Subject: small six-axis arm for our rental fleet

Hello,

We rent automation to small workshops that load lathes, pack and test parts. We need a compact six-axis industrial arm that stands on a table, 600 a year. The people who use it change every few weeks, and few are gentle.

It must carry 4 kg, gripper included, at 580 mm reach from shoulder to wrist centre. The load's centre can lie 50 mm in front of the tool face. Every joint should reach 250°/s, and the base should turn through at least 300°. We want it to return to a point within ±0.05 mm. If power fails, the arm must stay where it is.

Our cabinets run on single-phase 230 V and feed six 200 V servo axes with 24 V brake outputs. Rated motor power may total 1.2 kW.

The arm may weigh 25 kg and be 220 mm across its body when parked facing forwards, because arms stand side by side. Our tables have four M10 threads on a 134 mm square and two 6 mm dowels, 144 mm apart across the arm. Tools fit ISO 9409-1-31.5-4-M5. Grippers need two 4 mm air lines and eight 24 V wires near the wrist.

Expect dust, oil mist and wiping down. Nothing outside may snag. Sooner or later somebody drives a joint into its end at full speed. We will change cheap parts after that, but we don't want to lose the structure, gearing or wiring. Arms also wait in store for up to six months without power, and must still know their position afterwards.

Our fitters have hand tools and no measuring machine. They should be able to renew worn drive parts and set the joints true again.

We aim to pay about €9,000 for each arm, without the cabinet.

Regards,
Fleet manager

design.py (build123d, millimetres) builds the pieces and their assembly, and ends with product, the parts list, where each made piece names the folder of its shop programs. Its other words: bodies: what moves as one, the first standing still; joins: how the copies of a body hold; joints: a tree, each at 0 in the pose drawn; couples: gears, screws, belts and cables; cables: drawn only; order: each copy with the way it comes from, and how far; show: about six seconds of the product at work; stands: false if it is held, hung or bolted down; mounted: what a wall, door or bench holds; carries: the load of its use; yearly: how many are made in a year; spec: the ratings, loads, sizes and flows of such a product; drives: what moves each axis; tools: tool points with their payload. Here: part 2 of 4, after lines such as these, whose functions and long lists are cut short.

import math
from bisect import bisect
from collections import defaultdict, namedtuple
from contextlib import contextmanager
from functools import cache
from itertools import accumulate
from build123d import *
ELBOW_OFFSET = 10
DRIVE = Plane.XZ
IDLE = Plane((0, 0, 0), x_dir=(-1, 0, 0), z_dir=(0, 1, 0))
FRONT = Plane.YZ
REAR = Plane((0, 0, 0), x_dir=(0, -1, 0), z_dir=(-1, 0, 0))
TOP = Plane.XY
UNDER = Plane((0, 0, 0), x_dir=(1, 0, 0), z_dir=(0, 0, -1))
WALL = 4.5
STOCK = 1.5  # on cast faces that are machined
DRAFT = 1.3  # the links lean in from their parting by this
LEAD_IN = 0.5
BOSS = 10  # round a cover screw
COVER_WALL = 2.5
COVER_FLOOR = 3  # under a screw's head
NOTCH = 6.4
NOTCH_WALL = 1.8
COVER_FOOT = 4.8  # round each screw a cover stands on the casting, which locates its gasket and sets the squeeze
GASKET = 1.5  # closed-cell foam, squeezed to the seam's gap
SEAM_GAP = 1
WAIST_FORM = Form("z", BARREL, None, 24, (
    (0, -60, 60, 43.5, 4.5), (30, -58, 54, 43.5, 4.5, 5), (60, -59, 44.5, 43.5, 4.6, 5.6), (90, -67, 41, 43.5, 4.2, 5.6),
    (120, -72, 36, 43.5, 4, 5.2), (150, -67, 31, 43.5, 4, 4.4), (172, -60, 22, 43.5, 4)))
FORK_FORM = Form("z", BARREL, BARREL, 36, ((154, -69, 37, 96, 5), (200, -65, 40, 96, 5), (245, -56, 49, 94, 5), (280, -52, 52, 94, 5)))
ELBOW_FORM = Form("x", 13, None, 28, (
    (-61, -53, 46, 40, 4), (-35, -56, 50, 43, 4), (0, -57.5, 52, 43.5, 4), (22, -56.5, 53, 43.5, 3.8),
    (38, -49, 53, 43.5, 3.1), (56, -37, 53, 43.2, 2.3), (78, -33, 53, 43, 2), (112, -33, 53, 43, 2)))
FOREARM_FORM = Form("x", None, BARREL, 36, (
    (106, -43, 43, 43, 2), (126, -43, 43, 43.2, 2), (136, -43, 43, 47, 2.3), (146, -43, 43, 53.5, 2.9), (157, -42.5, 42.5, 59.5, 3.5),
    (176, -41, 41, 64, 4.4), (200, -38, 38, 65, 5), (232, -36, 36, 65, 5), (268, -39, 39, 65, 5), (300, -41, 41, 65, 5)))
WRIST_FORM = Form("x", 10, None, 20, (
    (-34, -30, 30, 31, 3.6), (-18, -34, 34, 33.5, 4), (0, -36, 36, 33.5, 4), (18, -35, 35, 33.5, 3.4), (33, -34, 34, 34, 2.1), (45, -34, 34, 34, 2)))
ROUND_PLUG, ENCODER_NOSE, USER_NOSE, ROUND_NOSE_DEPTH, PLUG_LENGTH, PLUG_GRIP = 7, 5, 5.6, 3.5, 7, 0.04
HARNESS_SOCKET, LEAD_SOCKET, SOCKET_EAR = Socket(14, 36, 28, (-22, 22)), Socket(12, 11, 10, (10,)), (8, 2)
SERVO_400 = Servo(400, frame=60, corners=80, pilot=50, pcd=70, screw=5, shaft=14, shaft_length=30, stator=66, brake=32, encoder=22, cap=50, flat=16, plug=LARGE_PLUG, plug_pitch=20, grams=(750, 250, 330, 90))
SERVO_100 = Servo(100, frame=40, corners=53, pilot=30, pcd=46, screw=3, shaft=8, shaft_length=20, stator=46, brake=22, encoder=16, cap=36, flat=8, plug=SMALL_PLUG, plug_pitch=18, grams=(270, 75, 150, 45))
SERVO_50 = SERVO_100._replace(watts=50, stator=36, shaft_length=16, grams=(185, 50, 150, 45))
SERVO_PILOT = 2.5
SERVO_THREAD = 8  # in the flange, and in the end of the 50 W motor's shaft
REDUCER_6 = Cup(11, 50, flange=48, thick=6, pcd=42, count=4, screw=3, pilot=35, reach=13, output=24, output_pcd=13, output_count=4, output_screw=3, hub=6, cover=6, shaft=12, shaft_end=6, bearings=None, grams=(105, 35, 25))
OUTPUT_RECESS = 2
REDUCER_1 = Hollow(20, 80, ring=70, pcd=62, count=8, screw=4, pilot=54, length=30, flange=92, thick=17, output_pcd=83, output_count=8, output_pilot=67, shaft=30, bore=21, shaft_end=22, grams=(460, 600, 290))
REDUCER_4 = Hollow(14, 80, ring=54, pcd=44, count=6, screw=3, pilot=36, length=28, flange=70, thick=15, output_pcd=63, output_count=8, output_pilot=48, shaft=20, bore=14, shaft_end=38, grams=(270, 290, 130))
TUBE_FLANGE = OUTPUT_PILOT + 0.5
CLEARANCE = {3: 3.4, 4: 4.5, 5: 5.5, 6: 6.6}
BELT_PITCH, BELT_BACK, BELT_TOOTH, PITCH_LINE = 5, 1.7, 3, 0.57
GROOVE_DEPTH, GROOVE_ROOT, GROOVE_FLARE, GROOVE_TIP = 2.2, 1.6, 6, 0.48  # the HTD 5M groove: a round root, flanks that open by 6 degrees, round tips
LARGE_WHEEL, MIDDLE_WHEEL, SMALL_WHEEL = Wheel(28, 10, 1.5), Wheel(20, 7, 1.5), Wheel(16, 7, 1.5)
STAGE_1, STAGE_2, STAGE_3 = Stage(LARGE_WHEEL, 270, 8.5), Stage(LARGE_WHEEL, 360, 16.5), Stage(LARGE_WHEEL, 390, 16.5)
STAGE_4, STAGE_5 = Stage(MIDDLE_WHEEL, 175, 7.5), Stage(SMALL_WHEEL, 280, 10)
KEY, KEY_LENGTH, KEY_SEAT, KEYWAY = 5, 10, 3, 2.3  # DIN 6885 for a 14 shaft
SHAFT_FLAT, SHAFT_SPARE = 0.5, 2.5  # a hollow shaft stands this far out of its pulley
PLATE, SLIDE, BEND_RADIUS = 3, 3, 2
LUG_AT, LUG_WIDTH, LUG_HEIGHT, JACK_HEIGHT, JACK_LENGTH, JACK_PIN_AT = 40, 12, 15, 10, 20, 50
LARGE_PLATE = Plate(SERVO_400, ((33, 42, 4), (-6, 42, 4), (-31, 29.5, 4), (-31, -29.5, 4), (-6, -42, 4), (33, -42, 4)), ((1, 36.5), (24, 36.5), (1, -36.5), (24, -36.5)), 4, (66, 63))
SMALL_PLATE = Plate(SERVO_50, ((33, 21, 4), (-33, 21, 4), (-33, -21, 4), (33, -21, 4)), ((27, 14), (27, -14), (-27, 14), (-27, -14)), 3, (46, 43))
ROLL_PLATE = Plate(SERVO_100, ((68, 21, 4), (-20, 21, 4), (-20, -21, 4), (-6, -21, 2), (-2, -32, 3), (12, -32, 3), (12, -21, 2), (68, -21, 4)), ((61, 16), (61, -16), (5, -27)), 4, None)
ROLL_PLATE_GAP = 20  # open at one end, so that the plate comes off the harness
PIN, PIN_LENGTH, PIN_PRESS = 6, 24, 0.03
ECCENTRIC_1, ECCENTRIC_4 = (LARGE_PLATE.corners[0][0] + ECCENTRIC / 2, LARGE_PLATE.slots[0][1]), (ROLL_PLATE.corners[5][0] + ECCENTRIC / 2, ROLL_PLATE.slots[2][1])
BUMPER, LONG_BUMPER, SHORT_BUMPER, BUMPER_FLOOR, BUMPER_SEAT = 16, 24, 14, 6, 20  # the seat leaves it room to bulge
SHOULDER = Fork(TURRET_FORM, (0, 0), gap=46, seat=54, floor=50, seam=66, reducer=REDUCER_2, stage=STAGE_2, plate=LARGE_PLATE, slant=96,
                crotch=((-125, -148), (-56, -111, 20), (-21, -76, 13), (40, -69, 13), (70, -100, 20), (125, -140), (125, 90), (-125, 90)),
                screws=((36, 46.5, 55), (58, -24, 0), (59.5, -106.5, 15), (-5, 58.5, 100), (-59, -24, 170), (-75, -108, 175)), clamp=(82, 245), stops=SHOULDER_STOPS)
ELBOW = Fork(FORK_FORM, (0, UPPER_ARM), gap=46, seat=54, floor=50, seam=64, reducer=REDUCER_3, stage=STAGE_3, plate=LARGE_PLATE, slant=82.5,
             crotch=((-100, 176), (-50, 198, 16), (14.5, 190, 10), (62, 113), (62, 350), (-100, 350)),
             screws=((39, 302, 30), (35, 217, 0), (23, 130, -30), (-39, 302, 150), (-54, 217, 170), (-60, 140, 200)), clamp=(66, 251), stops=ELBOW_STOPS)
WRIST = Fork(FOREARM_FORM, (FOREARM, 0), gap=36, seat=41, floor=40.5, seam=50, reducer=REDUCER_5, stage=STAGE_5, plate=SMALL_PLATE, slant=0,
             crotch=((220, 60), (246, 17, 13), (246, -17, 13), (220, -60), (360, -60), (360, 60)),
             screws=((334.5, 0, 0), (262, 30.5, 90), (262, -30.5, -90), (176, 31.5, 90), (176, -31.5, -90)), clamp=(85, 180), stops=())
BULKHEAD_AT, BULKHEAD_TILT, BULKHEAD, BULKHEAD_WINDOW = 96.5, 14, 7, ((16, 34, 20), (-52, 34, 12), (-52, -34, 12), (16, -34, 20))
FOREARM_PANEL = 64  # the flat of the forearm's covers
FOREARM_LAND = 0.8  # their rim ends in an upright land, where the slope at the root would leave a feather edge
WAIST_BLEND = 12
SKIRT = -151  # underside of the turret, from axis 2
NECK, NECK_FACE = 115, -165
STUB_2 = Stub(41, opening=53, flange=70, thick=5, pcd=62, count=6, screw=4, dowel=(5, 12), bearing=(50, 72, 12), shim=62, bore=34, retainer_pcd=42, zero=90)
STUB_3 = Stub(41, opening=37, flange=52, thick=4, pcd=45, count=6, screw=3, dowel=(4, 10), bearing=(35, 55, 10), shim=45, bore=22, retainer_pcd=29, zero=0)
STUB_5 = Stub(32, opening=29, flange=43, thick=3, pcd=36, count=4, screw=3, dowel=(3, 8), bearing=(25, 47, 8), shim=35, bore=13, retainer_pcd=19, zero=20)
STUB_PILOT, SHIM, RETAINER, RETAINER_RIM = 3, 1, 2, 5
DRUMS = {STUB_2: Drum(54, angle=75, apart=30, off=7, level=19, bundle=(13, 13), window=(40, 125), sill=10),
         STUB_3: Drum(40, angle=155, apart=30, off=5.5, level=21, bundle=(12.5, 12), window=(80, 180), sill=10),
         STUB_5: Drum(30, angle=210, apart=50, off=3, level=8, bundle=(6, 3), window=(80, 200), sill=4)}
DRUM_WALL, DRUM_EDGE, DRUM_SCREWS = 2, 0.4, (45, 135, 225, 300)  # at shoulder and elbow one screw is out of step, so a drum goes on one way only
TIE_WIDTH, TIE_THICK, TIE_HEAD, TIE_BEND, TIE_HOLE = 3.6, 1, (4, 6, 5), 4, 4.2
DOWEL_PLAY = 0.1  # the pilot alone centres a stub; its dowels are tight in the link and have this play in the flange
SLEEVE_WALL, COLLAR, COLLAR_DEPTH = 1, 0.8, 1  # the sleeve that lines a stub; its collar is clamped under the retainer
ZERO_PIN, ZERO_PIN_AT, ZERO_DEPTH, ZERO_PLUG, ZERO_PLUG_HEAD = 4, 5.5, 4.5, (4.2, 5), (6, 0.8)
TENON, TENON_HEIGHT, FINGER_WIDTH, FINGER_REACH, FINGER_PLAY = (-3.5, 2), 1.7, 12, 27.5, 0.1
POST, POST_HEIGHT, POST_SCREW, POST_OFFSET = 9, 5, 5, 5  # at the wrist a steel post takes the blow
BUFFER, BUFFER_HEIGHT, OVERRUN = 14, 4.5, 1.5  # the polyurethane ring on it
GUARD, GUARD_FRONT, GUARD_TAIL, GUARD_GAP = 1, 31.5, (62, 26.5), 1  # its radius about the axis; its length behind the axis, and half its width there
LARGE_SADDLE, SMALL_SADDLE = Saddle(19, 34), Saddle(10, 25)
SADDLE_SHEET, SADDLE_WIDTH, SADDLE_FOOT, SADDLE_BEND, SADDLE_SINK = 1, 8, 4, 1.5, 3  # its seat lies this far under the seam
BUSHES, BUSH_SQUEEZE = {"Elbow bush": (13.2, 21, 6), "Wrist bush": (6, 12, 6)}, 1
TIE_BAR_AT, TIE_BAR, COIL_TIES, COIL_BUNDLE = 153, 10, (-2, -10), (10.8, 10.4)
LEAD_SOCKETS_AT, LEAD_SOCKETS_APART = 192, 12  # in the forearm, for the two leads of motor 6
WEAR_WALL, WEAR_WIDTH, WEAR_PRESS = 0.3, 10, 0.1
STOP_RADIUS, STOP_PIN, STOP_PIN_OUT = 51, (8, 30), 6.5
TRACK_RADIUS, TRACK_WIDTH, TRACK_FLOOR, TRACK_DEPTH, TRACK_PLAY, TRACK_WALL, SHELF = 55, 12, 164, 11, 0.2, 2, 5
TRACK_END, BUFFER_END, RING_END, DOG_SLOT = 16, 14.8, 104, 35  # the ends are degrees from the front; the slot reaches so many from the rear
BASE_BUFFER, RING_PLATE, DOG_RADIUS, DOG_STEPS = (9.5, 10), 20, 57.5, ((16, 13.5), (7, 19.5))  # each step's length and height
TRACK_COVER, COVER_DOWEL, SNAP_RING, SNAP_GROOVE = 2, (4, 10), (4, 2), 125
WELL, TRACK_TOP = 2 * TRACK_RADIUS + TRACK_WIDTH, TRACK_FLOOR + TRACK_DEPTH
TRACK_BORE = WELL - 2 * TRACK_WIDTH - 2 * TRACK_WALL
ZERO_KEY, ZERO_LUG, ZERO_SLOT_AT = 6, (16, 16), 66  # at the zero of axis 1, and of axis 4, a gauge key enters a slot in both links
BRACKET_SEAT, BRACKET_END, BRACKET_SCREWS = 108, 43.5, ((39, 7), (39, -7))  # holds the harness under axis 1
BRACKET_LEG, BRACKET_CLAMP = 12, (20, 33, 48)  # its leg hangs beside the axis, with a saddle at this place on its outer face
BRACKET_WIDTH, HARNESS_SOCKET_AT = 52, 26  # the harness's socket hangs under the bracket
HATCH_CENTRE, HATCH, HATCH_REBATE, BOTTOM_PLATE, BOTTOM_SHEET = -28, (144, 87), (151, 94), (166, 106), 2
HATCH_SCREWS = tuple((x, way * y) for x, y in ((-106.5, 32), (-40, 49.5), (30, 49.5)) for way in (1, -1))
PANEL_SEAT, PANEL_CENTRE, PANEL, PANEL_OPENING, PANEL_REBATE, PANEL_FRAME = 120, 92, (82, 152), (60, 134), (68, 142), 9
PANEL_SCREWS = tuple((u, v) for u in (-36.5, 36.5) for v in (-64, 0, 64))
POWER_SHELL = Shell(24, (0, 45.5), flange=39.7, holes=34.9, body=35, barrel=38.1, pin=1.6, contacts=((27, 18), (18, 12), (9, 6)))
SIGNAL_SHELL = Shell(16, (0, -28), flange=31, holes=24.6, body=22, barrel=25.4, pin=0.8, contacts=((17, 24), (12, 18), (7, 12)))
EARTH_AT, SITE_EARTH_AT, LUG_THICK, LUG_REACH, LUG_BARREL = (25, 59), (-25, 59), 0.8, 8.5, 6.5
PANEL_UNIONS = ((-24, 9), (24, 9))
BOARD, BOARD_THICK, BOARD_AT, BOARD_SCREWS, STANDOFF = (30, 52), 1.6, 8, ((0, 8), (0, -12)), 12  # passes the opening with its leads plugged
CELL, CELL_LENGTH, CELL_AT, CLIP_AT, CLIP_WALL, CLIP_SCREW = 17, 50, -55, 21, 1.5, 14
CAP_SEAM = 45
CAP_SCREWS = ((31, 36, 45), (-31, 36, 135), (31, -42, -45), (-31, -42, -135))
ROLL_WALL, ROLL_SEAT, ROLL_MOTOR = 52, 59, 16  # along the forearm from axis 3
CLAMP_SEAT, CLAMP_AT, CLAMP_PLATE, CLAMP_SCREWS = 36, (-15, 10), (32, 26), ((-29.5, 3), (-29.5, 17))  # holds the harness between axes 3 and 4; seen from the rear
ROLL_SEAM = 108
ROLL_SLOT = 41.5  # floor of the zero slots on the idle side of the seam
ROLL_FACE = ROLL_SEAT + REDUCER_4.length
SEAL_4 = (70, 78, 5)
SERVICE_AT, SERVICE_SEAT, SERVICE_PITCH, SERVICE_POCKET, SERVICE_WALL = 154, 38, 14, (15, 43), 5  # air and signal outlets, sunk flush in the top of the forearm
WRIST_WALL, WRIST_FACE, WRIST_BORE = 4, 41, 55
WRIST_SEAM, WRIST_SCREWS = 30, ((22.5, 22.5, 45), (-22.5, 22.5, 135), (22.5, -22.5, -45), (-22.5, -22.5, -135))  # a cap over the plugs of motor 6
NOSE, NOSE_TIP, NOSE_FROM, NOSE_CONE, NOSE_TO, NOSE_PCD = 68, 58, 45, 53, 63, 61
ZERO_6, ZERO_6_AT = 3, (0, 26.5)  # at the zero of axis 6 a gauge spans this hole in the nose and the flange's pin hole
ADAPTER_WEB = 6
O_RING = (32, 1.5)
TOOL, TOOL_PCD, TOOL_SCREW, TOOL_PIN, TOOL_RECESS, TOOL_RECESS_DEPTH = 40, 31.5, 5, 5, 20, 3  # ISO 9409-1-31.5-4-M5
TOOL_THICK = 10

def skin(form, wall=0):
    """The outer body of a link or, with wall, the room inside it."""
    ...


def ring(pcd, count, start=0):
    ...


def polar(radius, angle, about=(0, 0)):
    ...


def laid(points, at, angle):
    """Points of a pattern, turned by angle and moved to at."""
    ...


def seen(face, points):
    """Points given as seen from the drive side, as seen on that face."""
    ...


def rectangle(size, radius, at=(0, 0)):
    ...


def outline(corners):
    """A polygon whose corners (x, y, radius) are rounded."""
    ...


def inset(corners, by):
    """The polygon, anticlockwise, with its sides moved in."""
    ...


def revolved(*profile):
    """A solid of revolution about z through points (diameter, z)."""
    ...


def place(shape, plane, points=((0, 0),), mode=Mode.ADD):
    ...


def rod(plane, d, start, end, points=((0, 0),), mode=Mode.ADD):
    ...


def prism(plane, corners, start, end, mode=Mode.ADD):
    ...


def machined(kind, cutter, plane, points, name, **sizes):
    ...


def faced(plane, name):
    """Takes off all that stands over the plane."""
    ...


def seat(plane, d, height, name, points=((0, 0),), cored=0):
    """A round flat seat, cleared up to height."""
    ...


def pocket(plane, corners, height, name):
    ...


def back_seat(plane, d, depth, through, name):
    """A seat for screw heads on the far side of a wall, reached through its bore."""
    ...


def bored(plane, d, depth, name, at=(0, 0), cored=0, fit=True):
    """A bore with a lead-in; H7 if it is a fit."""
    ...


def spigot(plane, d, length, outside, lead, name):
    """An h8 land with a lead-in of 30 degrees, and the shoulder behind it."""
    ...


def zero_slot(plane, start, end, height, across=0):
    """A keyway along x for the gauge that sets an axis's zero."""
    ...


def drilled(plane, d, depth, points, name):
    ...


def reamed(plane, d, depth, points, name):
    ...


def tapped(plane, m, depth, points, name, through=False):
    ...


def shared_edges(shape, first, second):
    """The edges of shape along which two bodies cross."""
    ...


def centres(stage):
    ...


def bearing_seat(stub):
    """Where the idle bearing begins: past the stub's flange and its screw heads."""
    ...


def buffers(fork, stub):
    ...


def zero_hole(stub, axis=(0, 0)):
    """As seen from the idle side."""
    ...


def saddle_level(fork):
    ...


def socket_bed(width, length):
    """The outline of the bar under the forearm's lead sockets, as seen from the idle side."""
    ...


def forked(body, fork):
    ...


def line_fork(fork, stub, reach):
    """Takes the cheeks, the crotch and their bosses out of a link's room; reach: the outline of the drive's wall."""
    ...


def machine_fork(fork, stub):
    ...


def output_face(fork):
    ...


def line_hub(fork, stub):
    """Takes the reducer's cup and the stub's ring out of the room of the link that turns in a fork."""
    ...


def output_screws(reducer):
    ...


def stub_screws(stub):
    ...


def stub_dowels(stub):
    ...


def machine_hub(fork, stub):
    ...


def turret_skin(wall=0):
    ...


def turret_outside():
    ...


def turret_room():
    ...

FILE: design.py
def make_turret():
    face = UNDER.offset(-NECK_FACE)
    with BuildPart() as part:
        add(turret_outside())
        add(turret_room(), mode=Mode.SUBTRACT)
        machine_fork(SHOULDER, STUB_2)
        faced(face, "reducer face")
        spigot(face, NECK - 2 * WEAR_WALL, SKIRT - NECK_FACE - 0.5, NECK + 8, 2.5, "seal land")
        zero_slot(UNDER.offset(-SKIRT - 2), -ZERO_SLOT_AT, -ZERO_SLOT_AT - 30, 2.5)
        bored(face, REDUCER_1.output_pilot, TUBE_FLANGE, "output pilot")
        bored(face.offset(-TUBE_FLANGE), REDUCER_1.bore + 13, 5, "cable way", fit=False)
        tapped(face, REDUCER_1.screw, 10.5, ring(REDUCER_1.output_pcd, REDUCER_1.output_count, 22.5), "output screws", through=True)
        reamed(face, STOP_PIN[0] - PIN_PRESS, STOP_PIN[1] - STOP_PIN_OUT, [(STOP_RADIUS, 0)], "stop pin")
    return part.part


# ---------------------------------------------------------------- upper arm, about axis 2
def hub_cup(fork):
    """The cast hollow that takes a reducer."""
    floor, d = output_face(fork) + OUTPUT_RECESS + STOCK, fork.reducer.pilot - 1
    return revolved((0, floor), (d - 6, floor), (d - 2, floor + 2), (d, fork.gap), (0, fork.gap))


@cache
def upper_arm_outside():
    with BuildPart() as part:
        add([skin(WAIST_FORM), forked(skin(FORK_FORM), ELBOW)])
        fillet(shared_edges(part, skin(WAIST_FORM), skin(FORK_FORM)), WAIST_BLEND)
        place(hub_cup(SHOULDER), DRIVE, mode=Mode.SUBTRACT)
    return part.solid()


@cache
def upper_arm_room():
    across = Plane(Pos(0, 0, BULKHEAD_AT) * Rot(0, BULKHEAD_TILT, 0))
    with BuildPart() as waist:
        add(skin(WAIST_FORM, WALL))
        prism(across, rectangle((200, 100), 5), -BULKHEAD / 2, BULKHEAD / 2, Mode.SUBTRACT)
        prism(across, BULKHEAD_WINDOW, -BULKHEAD, BULKHEAD)
    with BuildPart() as part:
        add([waist.solid(), skin(FORK_FORM, WALL)])
        line_fork(ELBOW, STUB_3, rectangle((300, 300), 5, (0, 230)))
        line_hub(SHOULDER, STUB_2)
    return part.solid()


def make_upper_arm():
    with BuildPart() as part:
        add(upper_arm_outside())
        add(upper_arm_room(), mode=Mode.SUBTRACT)
        machine_fork(ELBOW, STUB_3)
        machine_hub(SHOULDER, STUB_2)
    return part.part


# ---------------------------------------------------------------- elbow housing, about axis 3
AXIS_4 = Pos(0, 0, ELBOW_OFFSET)
AHEAD, BEHIND = Plane(AXIS_4 * FRONT.location), Plane(AXIS_4 * REAR.location)
MOTOR_4 = (0, -centres(STAGE_4))
ROLL_PADS = laid([*ROLL_PLATE.slots, ECCENTRIC_4], MOTOR_4, 90)
SIDE_PAD = (ROLL_PADS[2][0], (ROLL_PADS[2][1] + ROLL_PADS[3][1]) / 2)  # under the plate's ear and the eccentric


@cache
def elbow_outside():
    with BuildPart() as part:
        add(skin(ELBOW_FORM))
        place(hub_cup(ELBOW), DRIVE, mode=Mode.SUBTRACT)
    return part.solid()


@cache
def elbow_room():
    with BuildPart() as part:
        add(skin(ELBOW_FORM, WALL))
        rod(AHEAD, 140, ROLL_WALL - STOCK, ROLL_SEAM + 20, mode=Mode.SUBTRACT)
        line_hub(ELBOW, STUB_3)
        for (u, v), width, angle in ((ROLL_PADS[0], 11, 99), (ROLL_PADS[1], 11, 81), (SIDE_PAD, 24, 0)):
            prism(AHEAD, laid(rectangle((32, width), 5.4, (10.5, 0)), (u, v), angle), ROLL_MOTOR + PLATE - STOCK, ROLL_MOTOR + PLATE + 12, Mode.SUBTRACT)
        prism(REAR, rectangle((24, 22), 4, (CLAMP_SCREWS[0][0] - 7.5, CLAMP_AT[1])), CLAMP_SEAT - 10, CLAMP_SEAT + STOCK, Mode.SUBTRACT)
        rod(REAR, BOSS + 1, CAP_SEAM - 12, CAP_SEAM + 40, CAP_SCREWS, Mode.SUBTRACT)
        cored, room = REDUCER_4.pilot - 2 * STOCK, SEAL_4[1] - 2 * STOCK
        place(revolved((0, ROLL_WALL - 3), (cored, ROLL_WALL - 3), (cored, ROLL_SEAT + STOCK), (room - 6, ROLL_SEAT + STOCK), (room, ROLL_SEAT + STOCK + 3), (room, ROLL_SEAM + 20), (0, ROLL_SEAM + 20)), AHEAD)
    return part.solid()


def make_elbow_housing():
    wall, pads = AHEAD.offset(ROLL_SEAT), BEHIND.offset(-ROLL_MOTOR - PLATE)
    with BuildPart() as part:
        add(elbow_outside())
        add(elbow_room(), mode=Mode.SUBTRACT)
        faced(AHEAD.offset(ROLL_SEAM), "mouth")
        bored(AHEAD.offset(ROLL_SEAM), SEAL_4[1], SEAL_4[2], "lip seal", cored=SEAL_4[1] - 2 * STOCK)
        seat(wall, REDUCER_4.ring + 2, STOCK + 0.5, "reducer seat", cored=REDUCER_4.pilot - 2 * STOCK)
        bored(wall, REDUCER_4.pilot, ROLL_SEAT - ROLL_WALL + STOCK + 0.5, "reducer pilot", cored=REDUCER_4.pilot - 2 * STOCK)
        back_seat(wall, REDUCER_4.pcd + 8, ROLL_SEAT - ROLL_WALL, REDUCER_4.pilot, "seat of the reducer screws")
        drilled(wall, CLEARANCE[REDUCER_4.screw], ROLL_SEAT - ROLL_WALL + 0.5, ring(REDUCER_4.pcd, REDUCER_4.count, 30), "reducer screws")
        faced(REAR.offset(CAP_SEAM), "cap seam")
        pocket(pads, rectangle((45, 18), 6, (0, 22.5)), STOCK + 0.5, "upper motor plate seats")
        pocket(pads, rectangle((16, 30), 6, (-SIDE_PAD[0], SIDE_PAD[1])), STOCK + 0.5, "lower motor plate seat")
        pocket(REAR.offset(CLAMP_SEAT), rectangle((14, CLAMP_PLATE[1] + 2), 6, (CLAMP_SCREWS[0][0] + 0.5, CLAMP_AT[1])), STOCK + 0.5, "clamp plate seat")
        tapped(REAR.offset(CLAMP_SEAT), 3, 6, CLAMP_SCREWS, "clamp plate screws")
        tapped(pads, 4, 8, [(-u, v) for u, v in ROLL_PADS], "motor plate screws")
        tapped(REAR.offset(CAP_SEAM), 3, 7.5, CAP_SCREWS, "cap screws")
        machine_hub(ELBOW, STUB_3)
        zero_slot(IDLE.offset(ROLL_SLOT), 10 - ROLL_SEAM, -4 - ROLL_SEAM, 2, ELBOW_OFFSET)
    return part.part


# ---------------------------------------------------------------- forearm, on axis 4 from the elbow
SERVICES = [(SERVICE_AT, k * SERVICE_PITCH) for k in (-1, 0, 1)]
LEAD_SCREWS = [(-LEAD_SOCKETS_AT, way * (LEAD_SOCKETS_APART / 2 + LEAD_SOCKET.ears[0])) for way in (1, -1)]


@cache
def forearm_outside():
    with BuildPart() as part:
        add(forked(skin(FOREARM_FORM), WRIST))
        rod(FRONT, SEAL_4[0] + 2 * STOCK, ROLL_FACE - 4, ROLL_SEAM + 2)
    return part.solid()


@cache
def forearm_room(wall=WALL):
    with BuildPart() as part:
        add(skin(FOREARM_FORM, wall))
        rod(FRONT, 120, ROLL_FACE, ROLL_SEAM + 7, mode=Mode.SUBTRACT)
        place(revolved((0, ROLL_FACE + 8), (48, ROLL_FACE + 8), (56, ROLL_FACE + 12), (58, ROLL_SEAM + 8), (0, ROLL_SEAM + 8)), FRONT)
        prism(TOP, inset(rectangle(SERVICE_POCKET, 6, SERVICES[1]), -SERVICE_WALL), SERVICE_SEAT - UNION_THREAD, SERVICE_SEAT + 10, Mode.SUBTRACT)
        prism(IDLE, socket_bed(SOCKET_EAR[0] + 1, 90), WRIST.floor, saddle_level(WRIST) + STOCK, Mode.SUBTRACT)
        prism(DRIVE, rectangle((TIE_BAR, 90), 4, (TIE_BAR_AT, 0)), WRIST.gap, WRIST.seat, Mode.SUBTRACT)
        line_fork(WRIST, STUB_5, rectangle((300, 200), 5, (315, 0)))
    return part.solid()

def make_forearm():
    face = REAR.offset(-ROLL_FACE)
    with BuildPart() as part:
        add(forearm_outside())
        add(forearm_room(), mode=Mode.SUBTRACT)
        machine_fork(WRIST, STUB_5)
        faced(face, "reducer face")
        spigot(face, SEAL_4[0] - 2 * WEAR_WALL, ROLL_SEAM + 1 - ROLL_FACE, 90, 0.8, "seal land")
        zero_slot(IDLE.offset(ROLL_SLOT), 3 - ROLL_SEAM, -9 - ROLL_SEAM, 3)
        bored(face, REDUCER_4.output_pilot, TUBE_FLANGE, "output pilot")
        bored(face.offset(-TUBE_FLANGE), REDUCER_4.bore + 6, 6, "cable way", fit=False)
        tapped(face, REDUCER_4.screw, 7, ring(REDUCER_4.output_pcd, REDUCER_4.output_count, 22.5), "output screws")
        pocket(TOP.offset(SERVICE_SEAT), rectangle(SERVICE_POCKET, 6, SERVICES[1]), 6, "seat of the outlets")
        tapped(TOP.offset(SERVICE_SEAT), 8, 6.5, SERVICES, "air and signal outlets", through=True)
        pocket(IDLE.offset(saddle_level(WRIST)), socket_bed(LEAD_SOCKET.length + 1, 46), STOCK + 0.5, "seat of the lead sockets")
        tapped(IDLE.offset(saddle_level(WRIST)), 3, 7, LEAD_SCREWS, "lead socket screws", through=True)
    return part.part


# ---------------------------------------------------------------- wrist body, about the wrist centre
NOSE_SCREWS = ring(NOSE_PCD, 6)


@cache
def wrist_room(wall=WRIST_WALL):
    with BuildPart() as part:
        add(skin(WRIST_FORM, wall))
        line_hub(WRIST, STUB_5)
        for screw in WRIST_SCREWS:  # each boss fills its corner
            prism(REAR, rectangle((2 * BOSS, 2 * BOSS), BOSS / 2, polar(BOSS / math.sqrt(2), screw[2], screw)), WRIST_SEAM - 11, WRIST_SEAM + 20, Mode.SUBTRACT)
        rod(FRONT, 100, WRIST_FACE - 12, WRIST_FACE + 20, mode=Mode.SUBTRACT)
        rod(FRONT, WRIST_BORE - 2 * STOCK, WRIST_FACE - 13, WRIST_FACE + 20)
    return part.solid()


def make_wrist_body():
    face = FRONT.offset(WRIST_FACE)
    with BuildPart() as part:
        add(skin(WRIST_FORM))
        add(wrist_room(), mode=Mode.SUBTRACT)
        faced(face, "adapter face")
        bored(face, WRIST_BORE, 13.5, "adapter pilot", cored=WRIST_BORE - 2 * STOCK)
        tapped(face, 3, 7.5, NOSE_SCREWS, "nose screws")
        faced(REAR.offset(WRIST_SEAM), "cap seam")
        tapped(REAR.offset(WRIST_SEAM), 3, 7.5, WRIST_SCREWS, "cap screws")
        machine_hub(WRIST, STUB_5)
    return part.part


# ---------------------------------------------------------------- covers and gaskets
def notch(width, start, screw):
    """A drafted slot that runs outward from a cover screw."""
    slots = [Plane.XY.offset(start + rise) * outline(laid(rectangle((24 + size, size), size / 2 - 0.01, (12, 0)), screw, screw[2]))
             for rise in (0, 40) for size in [width + 2 * rise * math.tan(math.radians(DRAFT))]]
    return Solid.make_loft([slot.outer_wire() for slot in slots], ruled=True)


def beyond(plane):
    return Solid.make_box(900, 900, 200, Plane((-450, -450, 0))).moved(plane.location)


@cache
def cover_sides(name):
    """A cover's outer body with its screw notches, the room inside it with their bosses, its seam and its screws."""
    body, face, seam, screws = {
        "shoulder": (turret_skin, DRIVE, SHOULDER.seam, SHOULDER.screws),
        "elbow": (lambda wall: skin(FORK_FORM, wall), DRIVE, ELBOW.seam, ELBOW.screws),
        "forearm": (lambda wall: skin(FOREARM_FORM, wall) - beyond(DRIVE.offset(FOREARM_PANEL - wall)), DRIVE, WRIST.seam, WRIST.screws),
        "cap": (lambda wall: skin(ELBOW_FORM, wall), REAR, CAP_SEAM, CAP_SCREWS),
        "wrist": (lambda wall: skin(WRIST_FORM, wall), REAR, WRIST_SEAM, WRIST_SCREWS)}[name]
    rim, land = face.offset(seam + SEAM_GAP), FOREARM_LAND if name == "forearm" else 0
    with BuildPart() as outside:
        add(body(0))
        add(beyond(rim.offset(land)), mode=Mode.INTERSECT)
        if land:
            extrude(outside.faces().filter_by(rim).sort_by(Axis(rim.origin, rim.z_dir))[0], land)
        place([notch(NOTCH, COVER_FLOOR, screw) for screw in screws], rim, mode=Mode.SUBTRACT)
    with BuildPart() as room:
        add(body(COVER_WALL))
        add(beyond(rim.offset(-1)), mode=Mode.INTERSECT)
        place([notch(NOTCH + 2 * NOTCH_WALL, -2, screw) for screw in screws], rim, mode=Mode.SUBTRACT)
    return outside.solid(), room.solid(), rim, screws


def cover(name, mirrored=False):
    outside, room, rim, screws = cover_sides(name)
    with BuildPart() as part:
        add(outside)
        add(room, mode=Mode.SUBTRACT)
        rod(rim, COVER_FOOT, -SEAM_GAP, 0, screws)
        rod(rim, CLEARANCE[3], -SEAM_GAP, COVER_FLOOR + 1, screws, Mode.SUBTRACT)
        if mirrored:
            mirror(about=Plane.XZ, mode=Mode.REPLACE)
    return part.part


def make_shoulder_belt_cover():
    return cover("shoulder")


def make_shoulder_cable_cover():
    return cover("shoulder", mirrored=True)


def make_elbow_belt_cover():
    return cover("elbow")


def make_elbow_cable_cover():
    return cover("elbow", mirrored=True)


def make_forearm_cover():
    return cover("forearm")


def make_elbow_cap():
    return cover("cap")


def make_wrist_cap():
    return cover("wrist")


def rim_gasket(body, seam, screws, rim_wall=WALL):
    """Follows a casting's rim and closes round each of the cover's feet, on which it is hung before the cover goes on."""
    rims = [seam.to_local_coords((body(wall) & Face.make_rect(900, 900, seam)).face().outer_wire()) for wall in (0, rim_wall)]
    outer, inner = (Face(Wire([Edge.make_spline(rim.positions([k / 160 for k in range(160)]), periodic=True)])) for rim in rims)
    lobes = [Pos(*screw[:2]) * Face(Wire.make_circle(BOSS / 2)) for screw in screws]
    with BuildPart() as part:
        extrude(outer - (inner - lobes), GASKET, dir=(0, 0, 1))
        rod(TOP, COVER_FOOT, 0, GASKET, screws, Mode.SUBTRACT)
    return part.part


def make_shoulder_gasket():
    return rim_gasket(turret_skin, DRIVE.offset(SHOULDER.seam), SHOULDER.screws)


def make_elbow_gasket():
    return rim_gasket(lambda wall: skin(FORK_FORM, wall), DRIVE.offset(ELBOW.seam), ELBOW.screws)


def make_forearm_gasket():
    return rim_gasket(lambda wall: skin(FOREARM_FORM, wall), DRIVE.offset(WRIST.seam), WRIST.screws)


def make_cap_gasket():
    return rim_gasket(lambda wall: skin(ELBOW_FORM, wall), REAR.offset(CAP_SEAM), CAP_SCREWS)


def make_wrist_gasket():
    return rim_gasket(lambda wall: skin(WRIST_FORM, wall), REAR.offset(WRIST_SEAM), WRIST_SCREWS, WRIST_WALL)


# ---------------------------------------------------------------- turned pieces
FIT = 0.02  # a pilot's clearance


def stub_length(stub):
    return bearing_seat(stub) - stub.seat + stub.bearing[2] + SHIM


def retainer_screws(stub):
    return ring(stub.retainer_pcd, 4, 45) if stub is STUB_5 else [polar(stub.retainer_pcd / 2, angle) for angle in DRUM_SCREWS]


def stub_end(stub):
    """The wrist's stub goes on into the tenon."""
    return stub_length(stub) + TENON_HEIGHT * (stub is STUB_5)


def stub_profile(stub):
    journal, shoulder, end, pilot, c = stub.bearing[0], bearing_seat(stub) - stub.seat, stub_end(stub), stub.opening - FIT, LEAD_IN
    recess = stub_length(stub) - COLLAR_DEPTH
    return [(stub.bore + 2 * c, -STUB_PILOT), (pilot - 2 * c, -STUB_PILOT), (pilot, c - STUB_PILOT), (pilot, 0), (stub.flange, 0), (stub.flange, stub.thick),
            (journal + 4, stub.thick), (journal + 4, shoulder), (journal, shoulder), (journal, end - c), (journal - 2 * c, end),
            (stub.bore + 2 * COLLAR, end), (stub.bore + 2 * COLLAR, recess), (stub.bore, recess), (stub.bore, c - STUB_PILOT)]


def hollow_stub(stub):
    end, flange, out = TOP.offset(stub_length(stub)), TOP.offset(stub.thick), stub.bearing[0] / 2 + 6
    with BuildPart() as part:
        add(revolved(*stub_profile(stub)))
        for side, edge in zip((-out, out), TENON) if stub is STUB_5 else ():
            pocket(end, laid(rectangle((abs(side - edge), 2 * out), 5, ((side + edge) / 2, 0)), (0, 0), 180), TENON_HEIGHT, "side of the tenon")
        drilled(flange, CLEARANCE[stub.screw], stub.thick + 0.5, stub_screws(stub), "flange screws")
        reamed(flange, stub.dowel[0] + DOWEL_PLAY, stub.thick + 0.5, stub_dowels(stub), "flange dowels")
        tapped(end, 3, 9, retainer_screws(stub), "retainer screws")
    return part.part


def make_shoulder_stub():
    return hollow_stub(STUB_2)


def make_elbow_stub():
    return hollow_stub(STUB_3)


def make_wrist_stub():
    return hollow_stub(STUB_5)


def drum_height(drum):
    return drum.level + drum.bundle[1] / 2


def tie_planes(drum):
    """One for each tie, with its normal pointing out of the drum and its origin level with the tie's hole."""
    return [Plane(Pos(0, 0, drum.level - drum.bundle[1] / 2 - TIE_THICK) * Rot(0, 0, drum.angle + turn) * FRONT.location) for turn in (0, drum.apart)]


def wall_ends(drum):
    """The middle radius of the drum's wall, and the angles of the centres of its round ends beside the window."""
    return (drum.d - DRUM_WALL) / 2, drum.angle + drum.window[0], drum.angle + drum.window[1]


def retainer_profile(stub):
    drum, rim, c = DRUMS[stub], stub.bearing[0] + 2 * RETAINER_RIM, DRUM_EDGE
    inside, top = drum.d - 2 * DRUM_WALL, drum_height(drum)
    return [(stub.bore, 0), (rim, 0), (rim, RETAINER - c), (rim - 2 * c, RETAINER), (drum.d, RETAINER), (drum.d, top - c), (drum.d - 2 * c, top),
            (inside + 2 * c, top), (inside, top - c), (inside, RETAINER), (stub.bore, RETAINER)]


def retainer(stub):
    drum = DRUMS[stub]
    middle, start, end = wall_ends(drum)
    with BuildPart() as part:
        add(revolved(*retainer_profile(stub)))
        with BuildSketch(TOP.offset(drum.sill)):
            Polygon((0, 0), *[polar(drum.d, angle) for angle in (start, (start + end) / 2, end)], align=None)
            with Locations([polar(middle, angle) for angle in (start, end)]):
                Circle(DRUM_WALL / 2, mode=Mode.SUBTRACT)
        extrude(amount=drum_height(drum) - drum.sill, mode=Mode.SUBTRACT)
        for plane in tie_planes(drum):
            rod(plane, TIE_HOLE, 0, drum.d / 2, mode=Mode.SUBTRACT)
        drilled(TOP.offset(RETAINER), CLEARANCE[3], RETAINER + 0.5, retainer_screws(stub), "retainer screws")
    return part.part


def make_shoulder_retainer():
    return retainer(STUB_2)


def make_elbow_retainer():
    return retainer(STUB_3)


def make_wrist_retainer():
    return retainer(STUB_5)


def sleeve_profile(stub):
    """In the stub's coordinates; it stands a little out of both ends."""
    inside, outside, nose, collar = stub.bore - 2 * SLEEVE_WALL, stub.bore - 0.1, stub.bore - 0.5, stub.bore + 2 * COLLAR - 0.4
    start, seated, under, end = -STUB_PILOT - 0.5, stub_length(stub) - COLLAR_DEPTH, stub_length(stub), stub_length(stub) + RETAINER + 0.5
    return [(inside + 0.8, start), (outside, start), (outside, seated), (collar, seated), (collar, under), (nose, under), (nose, end),
            (inside + 0.8, end), (inside, end - 0.4), (inside, start + 0.4)]


def make_shoulder_sleeve():
    return revolved(*sleeve_profile(STUB_2))


def make_elbow_sleeve():
    return revolved(*sleeve_profile(STUB_3))


def make_wrist_sleeve():
    return revolved(*sleeve_profile(STUB_5))


def tube_profile(reducer):
    """Its flange is piloted in the reducer's output, so the tube stands clear of the fast shaft round it."""
    outside, inside, flange, end = reducer.bore - 0.8, reducer.bore - 2.5, reducer.bore + 19.9, -reducer.length - reducer.shaft_end - 4
    return [(inside + 0.6, end), (outside - 0.6, end), (outside, end + 0.3), (outside, 0), (flange, 0), (flange, TUBE_FLANGE),
            (inside + 4, TUBE_FLANGE), (inside, TUBE_FLANGE - 2), (inside, end + 0.3)]


def make_base_guide_tube():
    return revolved(*tube_profile(REDUCER_1))


def make_forearm_guide_tube():
    return revolved(*tube_profile(REDUCER_4))


POST_PROFILE = [(CLEARANCE[POST_SCREW], 0), (POST - 0.2, 0), (POST - 0.2, POST_HEIGHT), (CLEARANCE[POST_SCREW], POST_HEIGHT)]


def make_stop_post():
    return revolved(*POST_PROFILE)


def make_stop_buffer():
    return washer(POST, BUFFER, BUFFER_HEIGHT)


def bumper_profile(length):
    """The screw's head stays under the face at the end of the stroke."""
    return [(CLEARANCE[3], 0), (BUMPER, 0), (BUMPER, length - 1), (BUMPER - 2, length), (COUNTERBORE, length), (COUNTERBORE, BUMPER_FLOOR), (CLEARANCE[3], BUMPER_FLOOR)]


def make_long_bumper():
    return revolved(*bumper_profile(LONG_BUMPER))


def make_short_bumper():
    return revolved(*bumper_profile(SHORT_BUMPER))


ADAPTER_RIM = NOSE_FROM - WRIST_FACE
ADAPTER_PROFILE = [
    (SERVO_50.pilot + 1, -ADAPTER_WEB), (WRIST_BORE - 1, -ADAPTER_WEB), (WRIST_BORE - FIT, LEAD_IN - ADAPTER_WEB), (WRIST_BORE - FIT, 0), (NOSE, 0), (NOSE, ADAPTER_RIM),
    (REDUCER_6.flange + 1, ADAPTER_RIM), (REDUCER_6.flange, ADAPTER_RIM - LEAD_IN), (REDUCER_6.flange, 0), (18, 0), (18, 3 - ADAPTER_WEB),
    (SERVO_50.pilot, 3 - ADAPTER_WEB), (SERVO_50.pilot, LEAD_IN - ADAPTER_WEB)]
COUNTERBORE, COUNTERBORE_DEPTH = 6, 3.2  # for M3
O_RING_GROOVE, O_RING_DEPTH = 2, 1.15


def make_motor_adapter():
    with BuildPart() as part:
        add(revolved(*ADAPTER_PROFILE))
        groove = revolved((O_RING[0] - 0.5, 0), (O_RING[0] - 0.5 + 2 * O_RING_GROOVE, 0), (O_RING[0] - 0.5 + 2 * O_RING_GROOVE, O_RING_DEPTH), (O_RING[0] - 0.5, O_RING_DEPTH))
        machined("groove", groove, TOP.offset(-O_RING_DEPTH), [(0, 0)], "O-ring groove", d=O_RING[0] - 0.5, width=O_RING_GROOVE, height=O_RING_DEPTH)
        seat(TOP.offset(-COUNTERBORE_DEPTH), COUNTERBORE, COUNTERBORE_DEPTH + ADAPTER_RIM, "counterbores", ring(SERVO_50.pcd, 4, 45))
        drilled(TOP.offset(-COUNTERBORE_DEPTH), CLEARANCE[3], ADAPTER_WEB - COUNTERBORE_DEPTH + 0.5, ring(SERVO_50.pcd, 4, 45), "motor screws")
        drilled(TOP.offset(ADAPTER_RIM), CLEARANCE[3], ADAPTER_RIM + 0.5, NOSE_SCREWS, "nose screws")
        tapped(TOP, 3, ADAPTER_WEB + 0.5, ring(REDUCER_6.pcd, REDUCER_6.count), "reducer screws", through=True)
    return part.part


NOSE_LENGTH, NOSE_LIP = NOSE_TO - NOSE_FROM, 1.5
NOSE_PROFILE = [(REDUCER_6.flange + 1, 0), (NOSE, 0), (NOSE, NOSE_CONE - NOSE_FROM + 2), (NOSE_TIP + 3, NOSE_LENGTH - 1.5), (NOSE_TIP, NOSE_LENGTH),
                (TOOL + 2, NOSE_LENGTH), (TOOL + 2, NOSE_LENGTH - NOSE_LIP), (REDUCER_6.flange, NOSE_LENGTH - NOSE_LIP), (REDUCER_6.flange, LEAD_IN)]


def make_wrist_nose():
    floor = TOP.offset(NOSE_CONE - NOSE_FROM + 3)
    with BuildPart() as part:
        add(revolved(*NOSE_PROFILE))
        seat(floor, COUNTERBORE + 0.4, NOSE_TO - NOSE_CONE - 3, "counterbores", NOSE_SCREWS)
        drilled(floor, CLEARANCE[3], NOSE_CONE - NOSE_FROM + 3.5, NOSE_SCREWS, "nose screws")
        reamed(TOP.offset(NOSE_LENGTH), ZERO_6, 4, [ZERO_6_AT], "zero hole")
    return part.part


TOOL_FLOOR = TOOL_THICK - TOOL_RECESS_DEPTH
TOOL_PROFILE = [(REDUCER_6.output + 1, -OUTPUT_RECESS), (TOOL - 1, -OUTPUT_RECESS), (TOOL - FIT, LEAD_IN - OUTPUT_RECESS), (TOOL - FIT, TOOL_THICK - LEAD_IN), (TOOL - 1, TOOL_THICK),
                (TOOL_RECESS + 1, TOOL_THICK), (TOOL_RECESS, TOOL_THICK - LEAD_IN), (TOOL_RECESS, TOOL_FLOOR), (0, TOOL_FLOOR), (0, 0),
                (REDUCER_6.output, 0), (REDUCER_6.output, LEAD_IN - OUTPUT_RECESS)]


def make_tool_flange():
    with BuildPart() as part:
        add(revolved(*TOOL_PROFILE))
        seat(TOP.offset(TOOL_FLOOR - COUNTERBORE_DEPTH), COUNTERBORE, COUNTERBORE_DEPTH, "counterbores", output_screws(REDUCER_6))
        drilled(TOP.offset(TOOL_FLOOR - COUNTERBORE_DEPTH), CLEARANCE[3], TOOL_FLOOR - COUNTERBORE_DEPTH + 0.5, output_screws(REDUCER_6), "output screws")
        tapped(TOP.offset(TOOL_THICK), TOOL_SCREW, 7.5, ring(TOOL_PCD, 4, 45), "tool screws")
        reamed(TOP.offset(TOOL_THICK), TOOL_PIN, 6, [polar(TOOL_PCD / 2, 90)], "tool pin")
    return part.part


# ---------------------------------------------------------------- pulleys and belts
def tips(wheel):
    return round(wheel.teeth * BELT_PITCH / math.pi - 2 * PITCH_LINE, 2)


def wheel_length(wheel):
    return wheel.face + wheel.rim


def rim_size(wheel):
    return round(tips(wheel) + 4.5)


def pulley_profile(wheel, bore):
    end = wheel_length(wheel)
    return [(bore + 0.6, 0), (rim_size(wheel), 0), (rim_size(wheel), wheel.rim), (tips(wheel), wheel.rim), (tips(wheel), end - 0.3), (tips(wheel) - 0.6, end),
            (bore + 0.6, end), (bore, end - 0.3), (bore, 0.3)]


def set_screw(wheel):
    return 4 if wheel is LARGE_WHEEL else 3


def groove_arcs(wheel):
    """The middle of a groove's root on x, and the middle of the round tip beside it."""
    root, land = tips(wheel) / 2 - GROOVE_DEPTH + GROOVE_ROOT, tips(wheel) / 2 - GROOVE_TIP
    aside = root * math.sin(math.radians(GROOVE_FLARE)) - GROOVE_ROOT - GROOVE_TIP
    return (root, 0), polar(land, GROOVE_FLARE - math.degrees(math.asin(aside / land)))


def groove_points(wheel, cutter=0):
    """One side of a groove, or the path of a cutter of this radius along it: where it leaves the land, and the two ends of its flank."""
    root, tip = groove_arcs(wheel)
    return polar(tips(wheel) / 2 + cutter, math.degrees(math.atan2(tip[1], tip[0]))), polar(GROOVE_TIP + cutter, GROOVE_FLARE - 90, tip), polar(GROOVE_ROOT - cutter, GROOVE_FLARE + 90, root)


def pulley(wheel, bore):
    (land, top, foot), middle = groove_points(wheel), wheel.rim + wheel.face / 2
    with BuildSketch() as groove:
        with BuildLine():
            Polyline((tips(wheel) / 2 + 1, 0), (tips(wheel) / 2 + 1, land[1]), land)
            RadiusArc(land, top, GROOVE_TIP)
            Line(top, foot)
            RadiusArc(foot, (tips(wheel) / 2 - GROOVE_DEPTH, 0), -GROOVE_ROOT)
            mirror(about=Plane.XZ)
        make_face()
    with BuildPart() as part:
        add(revolved(*pulley_profile(wheel, bore)))
        with BuildSketch(Plane.XY.offset(wheel.rim)):
            with PolarLocations(0, wheel.teeth):
                add(groove.face())
        extrude(amount=wheel.face, dir=(0, 0, 1), mode=Mode.SUBTRACT)
        if bore == SERVO_400.shaft:
            prism(TOP, [p[:2] for p in rectangle((bore / 2 + KEYWAY, KEY), 0, ((bore / 2 + KEYWAY) / 2, 0))], 0, wheel_length(wheel), Mode.SUBTRACT)
        rod(FRONT, set_screw(wheel), 0, tips(wheel) / 2, [(0, middle)], Mode.SUBTRACT)
    return part.part


def make_large_pulley():
    return pulley(LARGE_WHEEL, SERVO_400.shaft)


def make_large_hollow_pulley():
    return pulley(LARGE_WHEEL, REDUCER_1.shaft)


def make_middle_pulley():
    return pulley(MIDDLE_WHEEL, SERVO_100.shaft)


def make_middle_hollow_pulley():
    return pulley(MIDDLE_WHEEL, REDUCER_4.shaft)


def make_small_pulley():
    return pulley(SMALL_WHEEL, SERVO_50.shaft)


def make_belt(stage):
    """From the motor's axis along x."""
    span, inside = centres(stage), tips(stage.wheel)
    with BuildPart() as part:
        with BuildSketch(Plane.XY.offset(0.5)):
            with Locations((span / 2, 0)):
                SlotCenterToCenter(span, inside + 2 * BELT_BACK)
                SlotCenterToCenter(span, inside, mode=Mode.SUBTRACT)
                with GridLocations(BELT_PITCH, inside - 1, int((span - 26) / BELT_PITCH) + 1, 2):
                    Circle(BELT_TOOTH / 2)
        extrude(amount=stage.wheel.face - 1)
    return part.part


# ---------------------------------------------------------------- sheet pieces and the board
def plate_blank(plate):
    with BuildPart() as part:
        prism(TOP, plate.corners, 0, PLATE)
        with BuildSketch():
            Circle(plate.servo.pilot / 2 + 0.1)
            with Locations(ring(plate.servo.pcd, 4, 45)):
                Circle(CLEARANCE[plate.servo.screw] / 2)
            with Locations(*plate.slots):
                SlotCenterToCenter(SLIDE, CLEARANCE[plate.screw])
        extrude(amount=PLATE, mode=Mode.SUBTRACT)
    return part.part


def jack_plate(plate):
    """A motor plate with a lug for the bolt that tensions the belt."""
    edge = plate.corners[0][0]
    with BuildPart() as part:
        add(plate_blank(plate))
        prism(DRIVE, [(edge, 0), (LUG_AT, 0, BEND_RADIUS + PLATE), (LUG_AT, LUG_HEIGHT), (LUG_AT - PLATE, LUG_HEIGHT), (LUG_AT - PLATE, PLATE, BEND_RADIUS), (edge, PLATE)], -LUG_WIDTH / 2, LUG_WIDTH / 2)
        rod(FRONT, 4, LUG_AT - PLATE, LUG_AT, [(0, JACK_HEIGHT)], Mode.SUBTRACT)
    return part.part


def make_base_motor_plate():
    return plate_blank(LARGE_PLATE)


def make_large_motor_plate():
    return jack_plate(LARGE_PLATE)


def make_small_motor_plate():
    return jack_plate(SMALL_PLATE)


def make_roll_motor_plate():
    with BuildPart() as part:
        add(plate_blank(ROLL_PLATE))
        prism(TOP, rectangle((60 + ROLL_PLATE_GAP, ROLL_PLATE_GAP), ROLL_PLATE_GAP / 2 - 0.5, (centres(STAGE_4) + 30, 0)), 0, PLATE, Mode.SUBTRACT)
    return part.part


def make_wrist_stop_finger():
    hub, (back, front) = STUB_5.bearing[0] / 2 + RETAINER_RIM, TENON
    with BuildSketch() as mortise:
        Circle(STUB_5.bearing[0] / 2 + 2 * FINGER_PLAY)
        with Locations(((back + front) / 2, 0)):
            Rectangle(front - back + 2 * FINGER_PLAY, 2 * hub, mode=Mode.INTERSECT)
        Circle(STUB_5.bore / 2)
    with BuildPart() as part:
        with BuildSketch() as sketch:
            Circle(hub)
            RectangleRounded(FINGER_REACH, FINGER_WIDTH, 1, align=(Align.MIN, Align.CENTER))
            fillet([v for v in sketch.vertices() if math.hypot(v.X, v.Y) < hub + 0.1 and v.X > 0], 3)
            add(mortise.face(), mode=Mode.SUBTRACT)
            with Locations(retainer_screws(STUB_5)):
                Circle(CLEARANCE[3] / 2, mode=Mode.SUBTRACT)
        extrude(amount=RETAINER)
    return part.part


def make_wrist_loop_guard():
    """As seen from the idle side."""
    (x, _), (length, half) = seen(IDLE, [WRIST.axis])[0], GUARD_TAIL
    with BuildPart() as part:
        with BuildSketch() as sketch:
            with Locations((x, 0)):
                Circle(GUARD_FRONT)
                add(outline([(0, GUARD_FRONT), (0, -GUARD_FRONT), (length, -half, 6), (length, half, 6)]))
                Circle(STUB_5.bearing[0] / 2 + RETAINER_RIM + GUARD_GAP, mode=Mode.SUBTRACT)
            for points, d in ((seen(IDLE, WRIST.screws), BOSS), (zero_hole(STUB_5, WRIST.axis), ZERO_PLUG_HEAD[0])):
                with Locations(points):
                    Circle(d / 2 + GUARD_GAP, mode=Mode.SUBTRACT)
            fillet([v for v in sketch.face().outer_wire().vertices() if v.X < x - 1 or x + 1 < v.X < x + length - 10], 1)
            with Locations(seen(IDLE, buffers(WRIST, STUB_5))):
                Circle(CLEARANCE[POST_SCREW] / 2, mode=Mode.SUBTRACT)
        extrude(amount=GUARD)
    return part.part


def in_track(start, end, width, height):
    """A length of what slides in the track of axis 1, between two angles."""
    with BuildPart() as part:
        with BuildSketch(Plane.XZ.rotated((0, 0, start))):
            with Locations((TRACK_RADIUS, height / 2)):
                Rectangle(width, height)
        revolve(axis=Axis.Z, revolution_arc=end - start)
    return part.part


RING_WIDTH, RING_THICK = TRACK_WIDTH - 4 * TRACK_PLAY, TRACK_DEPTH - 2 * TRACK_PLAY


def make_stop_ring():
    with BuildPart() as dog:
        for length, height in DOG_STEPS:
            with Locations((-TRACK_RADIUS, 0, height / 2)):
                Box(2 * TRACK_WIDTH, length, height)
        add(washer(2 * TRACK_RADIUS - RING_WIDTH, 2 * DOG_RADIUS, RING_PLATE), mode=Mode.INTERSECT)
    with BuildPart() as part:
        add([in_track(RING_END, 360 - RING_END, RING_WIDTH, RING_THICK), dog.part])
    return part.part


def make_base_buffer():
    with BuildPart() as part:
        add(in_track(BUFFER_END, RING_END, *BASE_BUFFER))
        rod(TOP, BASE_BUFFER[0], 0, BASE_BUFFER[1], [polar(TRACK_RADIUS, BUFFER_END)])
    return part.part

def make_track_cover():
    with BuildPart() as part:
        add(washer(TRACK_BORE, WELL - 2 * TRACK_PLAY, TRACK_COVER))
        with BuildSketch():
            Polygon((0, 0), polar(WELL, 180 - DOG_SLOT), polar(WELL, 180 + DOG_SLOT), align=None)
            Circle(DOG_RADIUS + 0.7, mode=Mode.INTERSECT)
        extrude(amount=TRACK_COVER, dir=(0, 0, 1), mode=Mode.SUBTRACT)
        rod(TOP, COVER_DOWEL[0] + TRACK_PLAY, 0, TRACK_COVER, [(TRACK_RADIUS - 2, 0)], Mode.SUBTRACT)
    return part.part


def make_clamp_plate():
    with BuildPart() as part:
        prism(TOP, rectangle(CLAMP_PLATE, 4, (CLAMP_AT[0] - 3, CLAMP_AT[1])), 0, PLATE)
        rod(TOP, BUSHES["Elbow bush"][1] - BUSH_SQUEEZE, 0, PLATE, [CLAMP_AT], Mode.SUBTRACT)
        rod(TOP, CLEARANCE[3], 0, PLATE, CLAMP_SCREWS, Mode.SUBTRACT)
    return part.part


def saddle(size):
    half, end, t, r = size.inside / 2, size.span / 2 + SADDLE_FOOT, SADDLE_SHEET, SADDLE_BEND
    under = [(half, size.inside, r), (half, 0, r + t), (end, 0)]
    over = [(end, t), (half + t, t, r), (half + t, size.inside + t, r + t)]
    with BuildPart() as part:
        prism(FRONT, under + over + [(-y, *rest) for y, *rest in (under + over)[::-1]], -SADDLE_WIDTH / 2, SADDLE_WIDTH / 2)
        rod(TOP, CLEARANCE[3], 0, t, ring(size.span, 2, 90), Mode.SUBTRACT)
    return part.part


def make_large_saddle():
    return saddle(LARGE_SADDLE)


def make_small_saddle():
    return saddle(SMALL_SADDLE)


BRACKET_FACE = BRACKET_CLAMP[1]
BRACKET_FOOT, BRACKET_KNEE = BRACKET_CLAMP[2] - LARGE_SADDLE.span / 2 - 5, BRACKET_FACE - PLATE - BEND_RADIUS
BRACKET_TAPS, SOCKET_TAPS = laid(ring(LARGE_SADDLE.span, 2), BRACKET_CLAMP[::2], 90), [(HARNESS_SOCKET_AT, y) for y in HARNESS_SOCKET.ears]


def bracket_outline(end):
    """The bracket's top, with its leg running out flat as far as end."""
    back, front, half = BRACKET_CLAMP[0] - BRACKET_LEG / 2, BRACKET_CLAMP[0] + BRACKET_LEG / 2, BRACKET_WIDTH / 2
    return [(back, -half, 3), (BRACKET_END, -half, 3), (BRACKET_END, half, 3), (front, half, 1.5), (front, end), (back, end)]


def make_harness_bracket():
    inside, under = BRACKET_FACE - PLATE, BRACKET_SEAT - PLATE
    leg = [(BRACKET_WIDTH / 2, under), (inside, under, BEND_RADIUS), (inside, BRACKET_FOOT), (BRACKET_FACE, BRACKET_FOOT), (BRACKET_FACE, BRACKET_SEAT, BEND_RADIUS + PLATE), (BRACKET_WIDTH / 2, BRACKET_SEAT)]
    with BuildPart() as part:
        prism(TOP, bracket_outline(BRACKET_KNEE), under, BRACKET_SEAT)
        prism(FRONT, leg, BRACKET_CLAMP[0] - BRACKET_LEG / 2, BRACKET_CLAMP[0] + BRACKET_LEG / 2)
        rod(TOP, CLEARANCE[4], under, BRACKET_SEAT, BRACKET_SCREWS, Mode.SUBTRACT)
        rod(IDLE, 3, inside, BRACKET_FACE, seen(IDLE, BRACKET_TAPS), Mode.SUBTRACT)
        rod(TOP, 3, under, BRACKET_SEAT, SOCKET_TAPS, Mode.SUBTRACT)
    return part.part


def make_bottom_plate():
    with BuildPart() as part:
        prism(TOP, rectangle(BOTTOM_PLATE, 9, (HATCH_CENTRE, 0)), 0, BOTTOM_SHEET)
        rod(TOP, CLEARANCE[3], 0, BOTTOM_SHEET, HATCH_SCREWS, Mode.SUBTRACT)
    return part.part


def frame_gasket(rebate, opening, radius):
    """Lies in a rebate inside the screws; the plate itself bears on the casting."""
    with BuildPart() as part:
        prism(TOP, rectangle([size - 0.4 for size in rebate], radius + 3), 0, GASKET)
        prism(TOP, rectangle(opening, radius), 0, GASKET, Mode.SUBTRACT)
    return part.part


def make_bottom_gasket():
    return frame_gasket(HATCH_REBATE, HATCH, 8)


def shell_screws(shell, at=(0, 0)):
    return [p[:2] for p in rectangle((shell.holes, shell.holes), 0, at)]


CONNECTOR_SCREWS = [at for shell in (POWER_SHELL, SIGNAL_SHELL) for at in shell_screws(shell, shell.at)]
CELL_SCREW = (CLIP_AT, CELL_AT + CLIP_SCREW)
STANDOFFS, STANDOFF_HOLE = laid(BOARD_SCREWS, (0, BOARD_AT), 0), 4.2


def make_connector_plate():
    with BuildPart() as part:
        prism(TOP, rectangle(PANEL, 6), 0, PLATE)
        rod(TOP, CLEARANCE[3], 0, PLATE, [*PANEL_SCREWS, *CONNECTOR_SCREWS], Mode.SUBTRACT)
        for shell in (POWER_SHELL, SIGNAL_SHELL):
            rod(TOP, shell.body + 0.5, 0, PLATE, [shell.at], Mode.SUBTRACT)
        rod(TOP, 3, 0, PLATE, [CELL_SCREW], Mode.SUBTRACT)
        rod(TOP, 4, 0, PLATE, [EARTH_AT, SITE_EARTH_AT], Mode.SUBTRACT)
        rod(TOP, 8, 0, PLATE, PANEL_UNIONS, Mode.SUBTRACT)
        rod(TOP, STANDOFF_HOLE, 0, PLATE, STANDOFFS, Mode.SUBTRACT)
    return part.part


def make_connector_gasket():
    return frame_gasket(PANEL_REBATE, PANEL_OPENING, 6)


def make_encoder_board():
    with BuildPart() as part:
        prism(TOP, rectangle(BOARD, 2), 0, BOARD_THICK)
        rod(TOP, 3.2, 0, BOARD_THICK, BOARD_SCREWS, Mode.SUBTRACT)
    return part.part


# ---------------------------------------------------------------- servo motors: z = 0 at the flange, the shaft along +z, the plugs toward +x
def servo_length(servo):
    return servo.stator + servo.brake + servo.encoder


def magnets(servo):
    return 0.55 * servo.frame


def plug_level(servo):
    return servo.encoder / 2 - servo_length(servo)


def servo_case(servo, start, end, corners):
    with BuildSketch() as sketch:
        Rectangle(servo.frame, servo.frame)
        Circle(corners / 2, mode=Mode.INTERSECT)
    place(Solid.extrude(sketch.face(), (0, 0, end - start)), TOP.offset(start))


def drive_seat(shaft, start, end, length):
    """A keyseat on a 14 shaft, a flat on the others, midway between start and end."""
    if shaft == SERVO_400.shaft:
        prism(FRONT, rectangle((KEY, length), KEY / 2 - 0.01, (0, (start + end) / 2)), shaft / 2 - KEY_SEAT, shaft, Mode.SUBTRACT)
    else:
        prism(FRONT, [p[:2] for p in rectangle((shaft, length), 0, (0, (start + end) / 2))], shaft / 2 - SHAFT_FLAT, shaft, Mode.SUBTRACT)


def make_stator(servo):
    with BuildPart() as part:
        servo_case(servo, -SERVO_THREAD - 1, 0, servo.corners)
        servo_case(servo, -servo.stator, -SERVO_THREAD - 1, 1.17 * servo.frame)
        rod(TOP, servo.pilot - FIT, 0, SERVO_PILOT)
        rod(TOP, magnets(servo) + 1, 2 - servo.stator, -SERVO_THREAD - 1, mode=Mode.SUBTRACT)
        rod(TOP, servo.shaft + 1.1, -servo.stator, SERVO_PILOT, mode=Mode.SUBTRACT)
        rod(TOP, servo.screw, -SERVO_THREAD, 0, ring(servo.pcd, 4, 45), Mode.SUBTRACT)
    return part.part


def make_rotor(servo):
    low, high = (STAGE_1, STAGE_2) if servo.frame == SERVO_400.frame else (STAGE_4, STAGE_5)
    disc = -servo.stator - servo.brake / 2
    with BuildPart() as part:
        rod(TOP, servo.shaft - FIT, 0, servo.shaft_length)
        rod(TOP, servo.shaft + 1, 5 - servo_length(servo), SERVO_PILOT)
        rod(TOP, magnets(servo), 2.5 - servo.stator, -SERVO_THREAD - 1.5)
        rod(TOP, 0.75 * servo.frame, disc - 1.5, disc + 1.5)
        drive_seat(servo.shaft, low.lift, high.lift + high.wheel.face, 18)
        if servo is SERVO_50:
            rod(TOP, 3, servo.shaft_length - SERVO_THREAD, servo.shaft_length, mode=Mode.SUBTRACT)
    return part.part


def make_brake(servo):
    disc = -servo.stator - servo.brake / 2
    with BuildPart() as part:
        servo_case(servo, -servo.stator - servo.brake, -servo.stator, 1.25 * servo.frame)
        rod(TOP, servo.shaft + 1.1, -servo.stator - servo.brake, -servo.stator, mode=Mode.SUBTRACT)
        rod(TOP, 0.75 * servo.frame + 1, disc - 1.7, disc + 1.7, mode=Mode.SUBTRACT)
    return part.part


def power_nose(plug, plane, at, mode):
    """Oblong, with one bevelled corner as its key."""
    (x, y, _), *corners = rectangle([size + PLUG_GRIP * (mode == Mode.ADD) for size in plug.nose], 0, at)
    prism(plane, [(x, y - 1.5), (x - 1.5, y), *[corner[:2] for corner in corners]], -plug.depth, 0, mode)


def round_nose(d, plane, at, mode):
    """Round, with a flat as its key."""
    with BuildSketch() as sketch:
        Circle((d + PLUG_GRIP * (mode == Mode.ADD)) / 2)
        with Locations((0, -0.5)):
            Rectangle(2 * d, d, mode=Mode.INTERSECT)
    place(Solid.extrude(sketch.face(), (0, 0, -ROUND_NOSE_DEPTH)), plane, [at], mode)


def power_socket(servo):
    return (servo.plug_pitch / 2, plug_level(servo))


def encoder_socket(servo):
    return (-servo.plug_pitch / 2, plug_level(servo))


def make_encoder(servo):
    back = -servo_length(servo)
    with BuildPart() as part:
        add(revolved((0, back), (servo.cap - 3, back), (servo.cap, back + 1.5), (servo.cap, back + servo.encoder), (0, back + servo.encoder)))
        rod(FRONT, 2 * servo.cap, servo.flat, servo.cap, [(0, back)], Mode.SUBTRACT)
        rod(TOP, servo.shaft + 1.1, back + 4.5, 0, mode=Mode.SUBTRACT)
        power_nose(servo.plug, FRONT.offset(servo.flat), power_socket(servo), Mode.SUBTRACT)
        round_nose(ENCODER_NOSE, FRONT.offset(servo.flat), encoder_socket(servo), Mode.SUBTRACT)
    return part.part
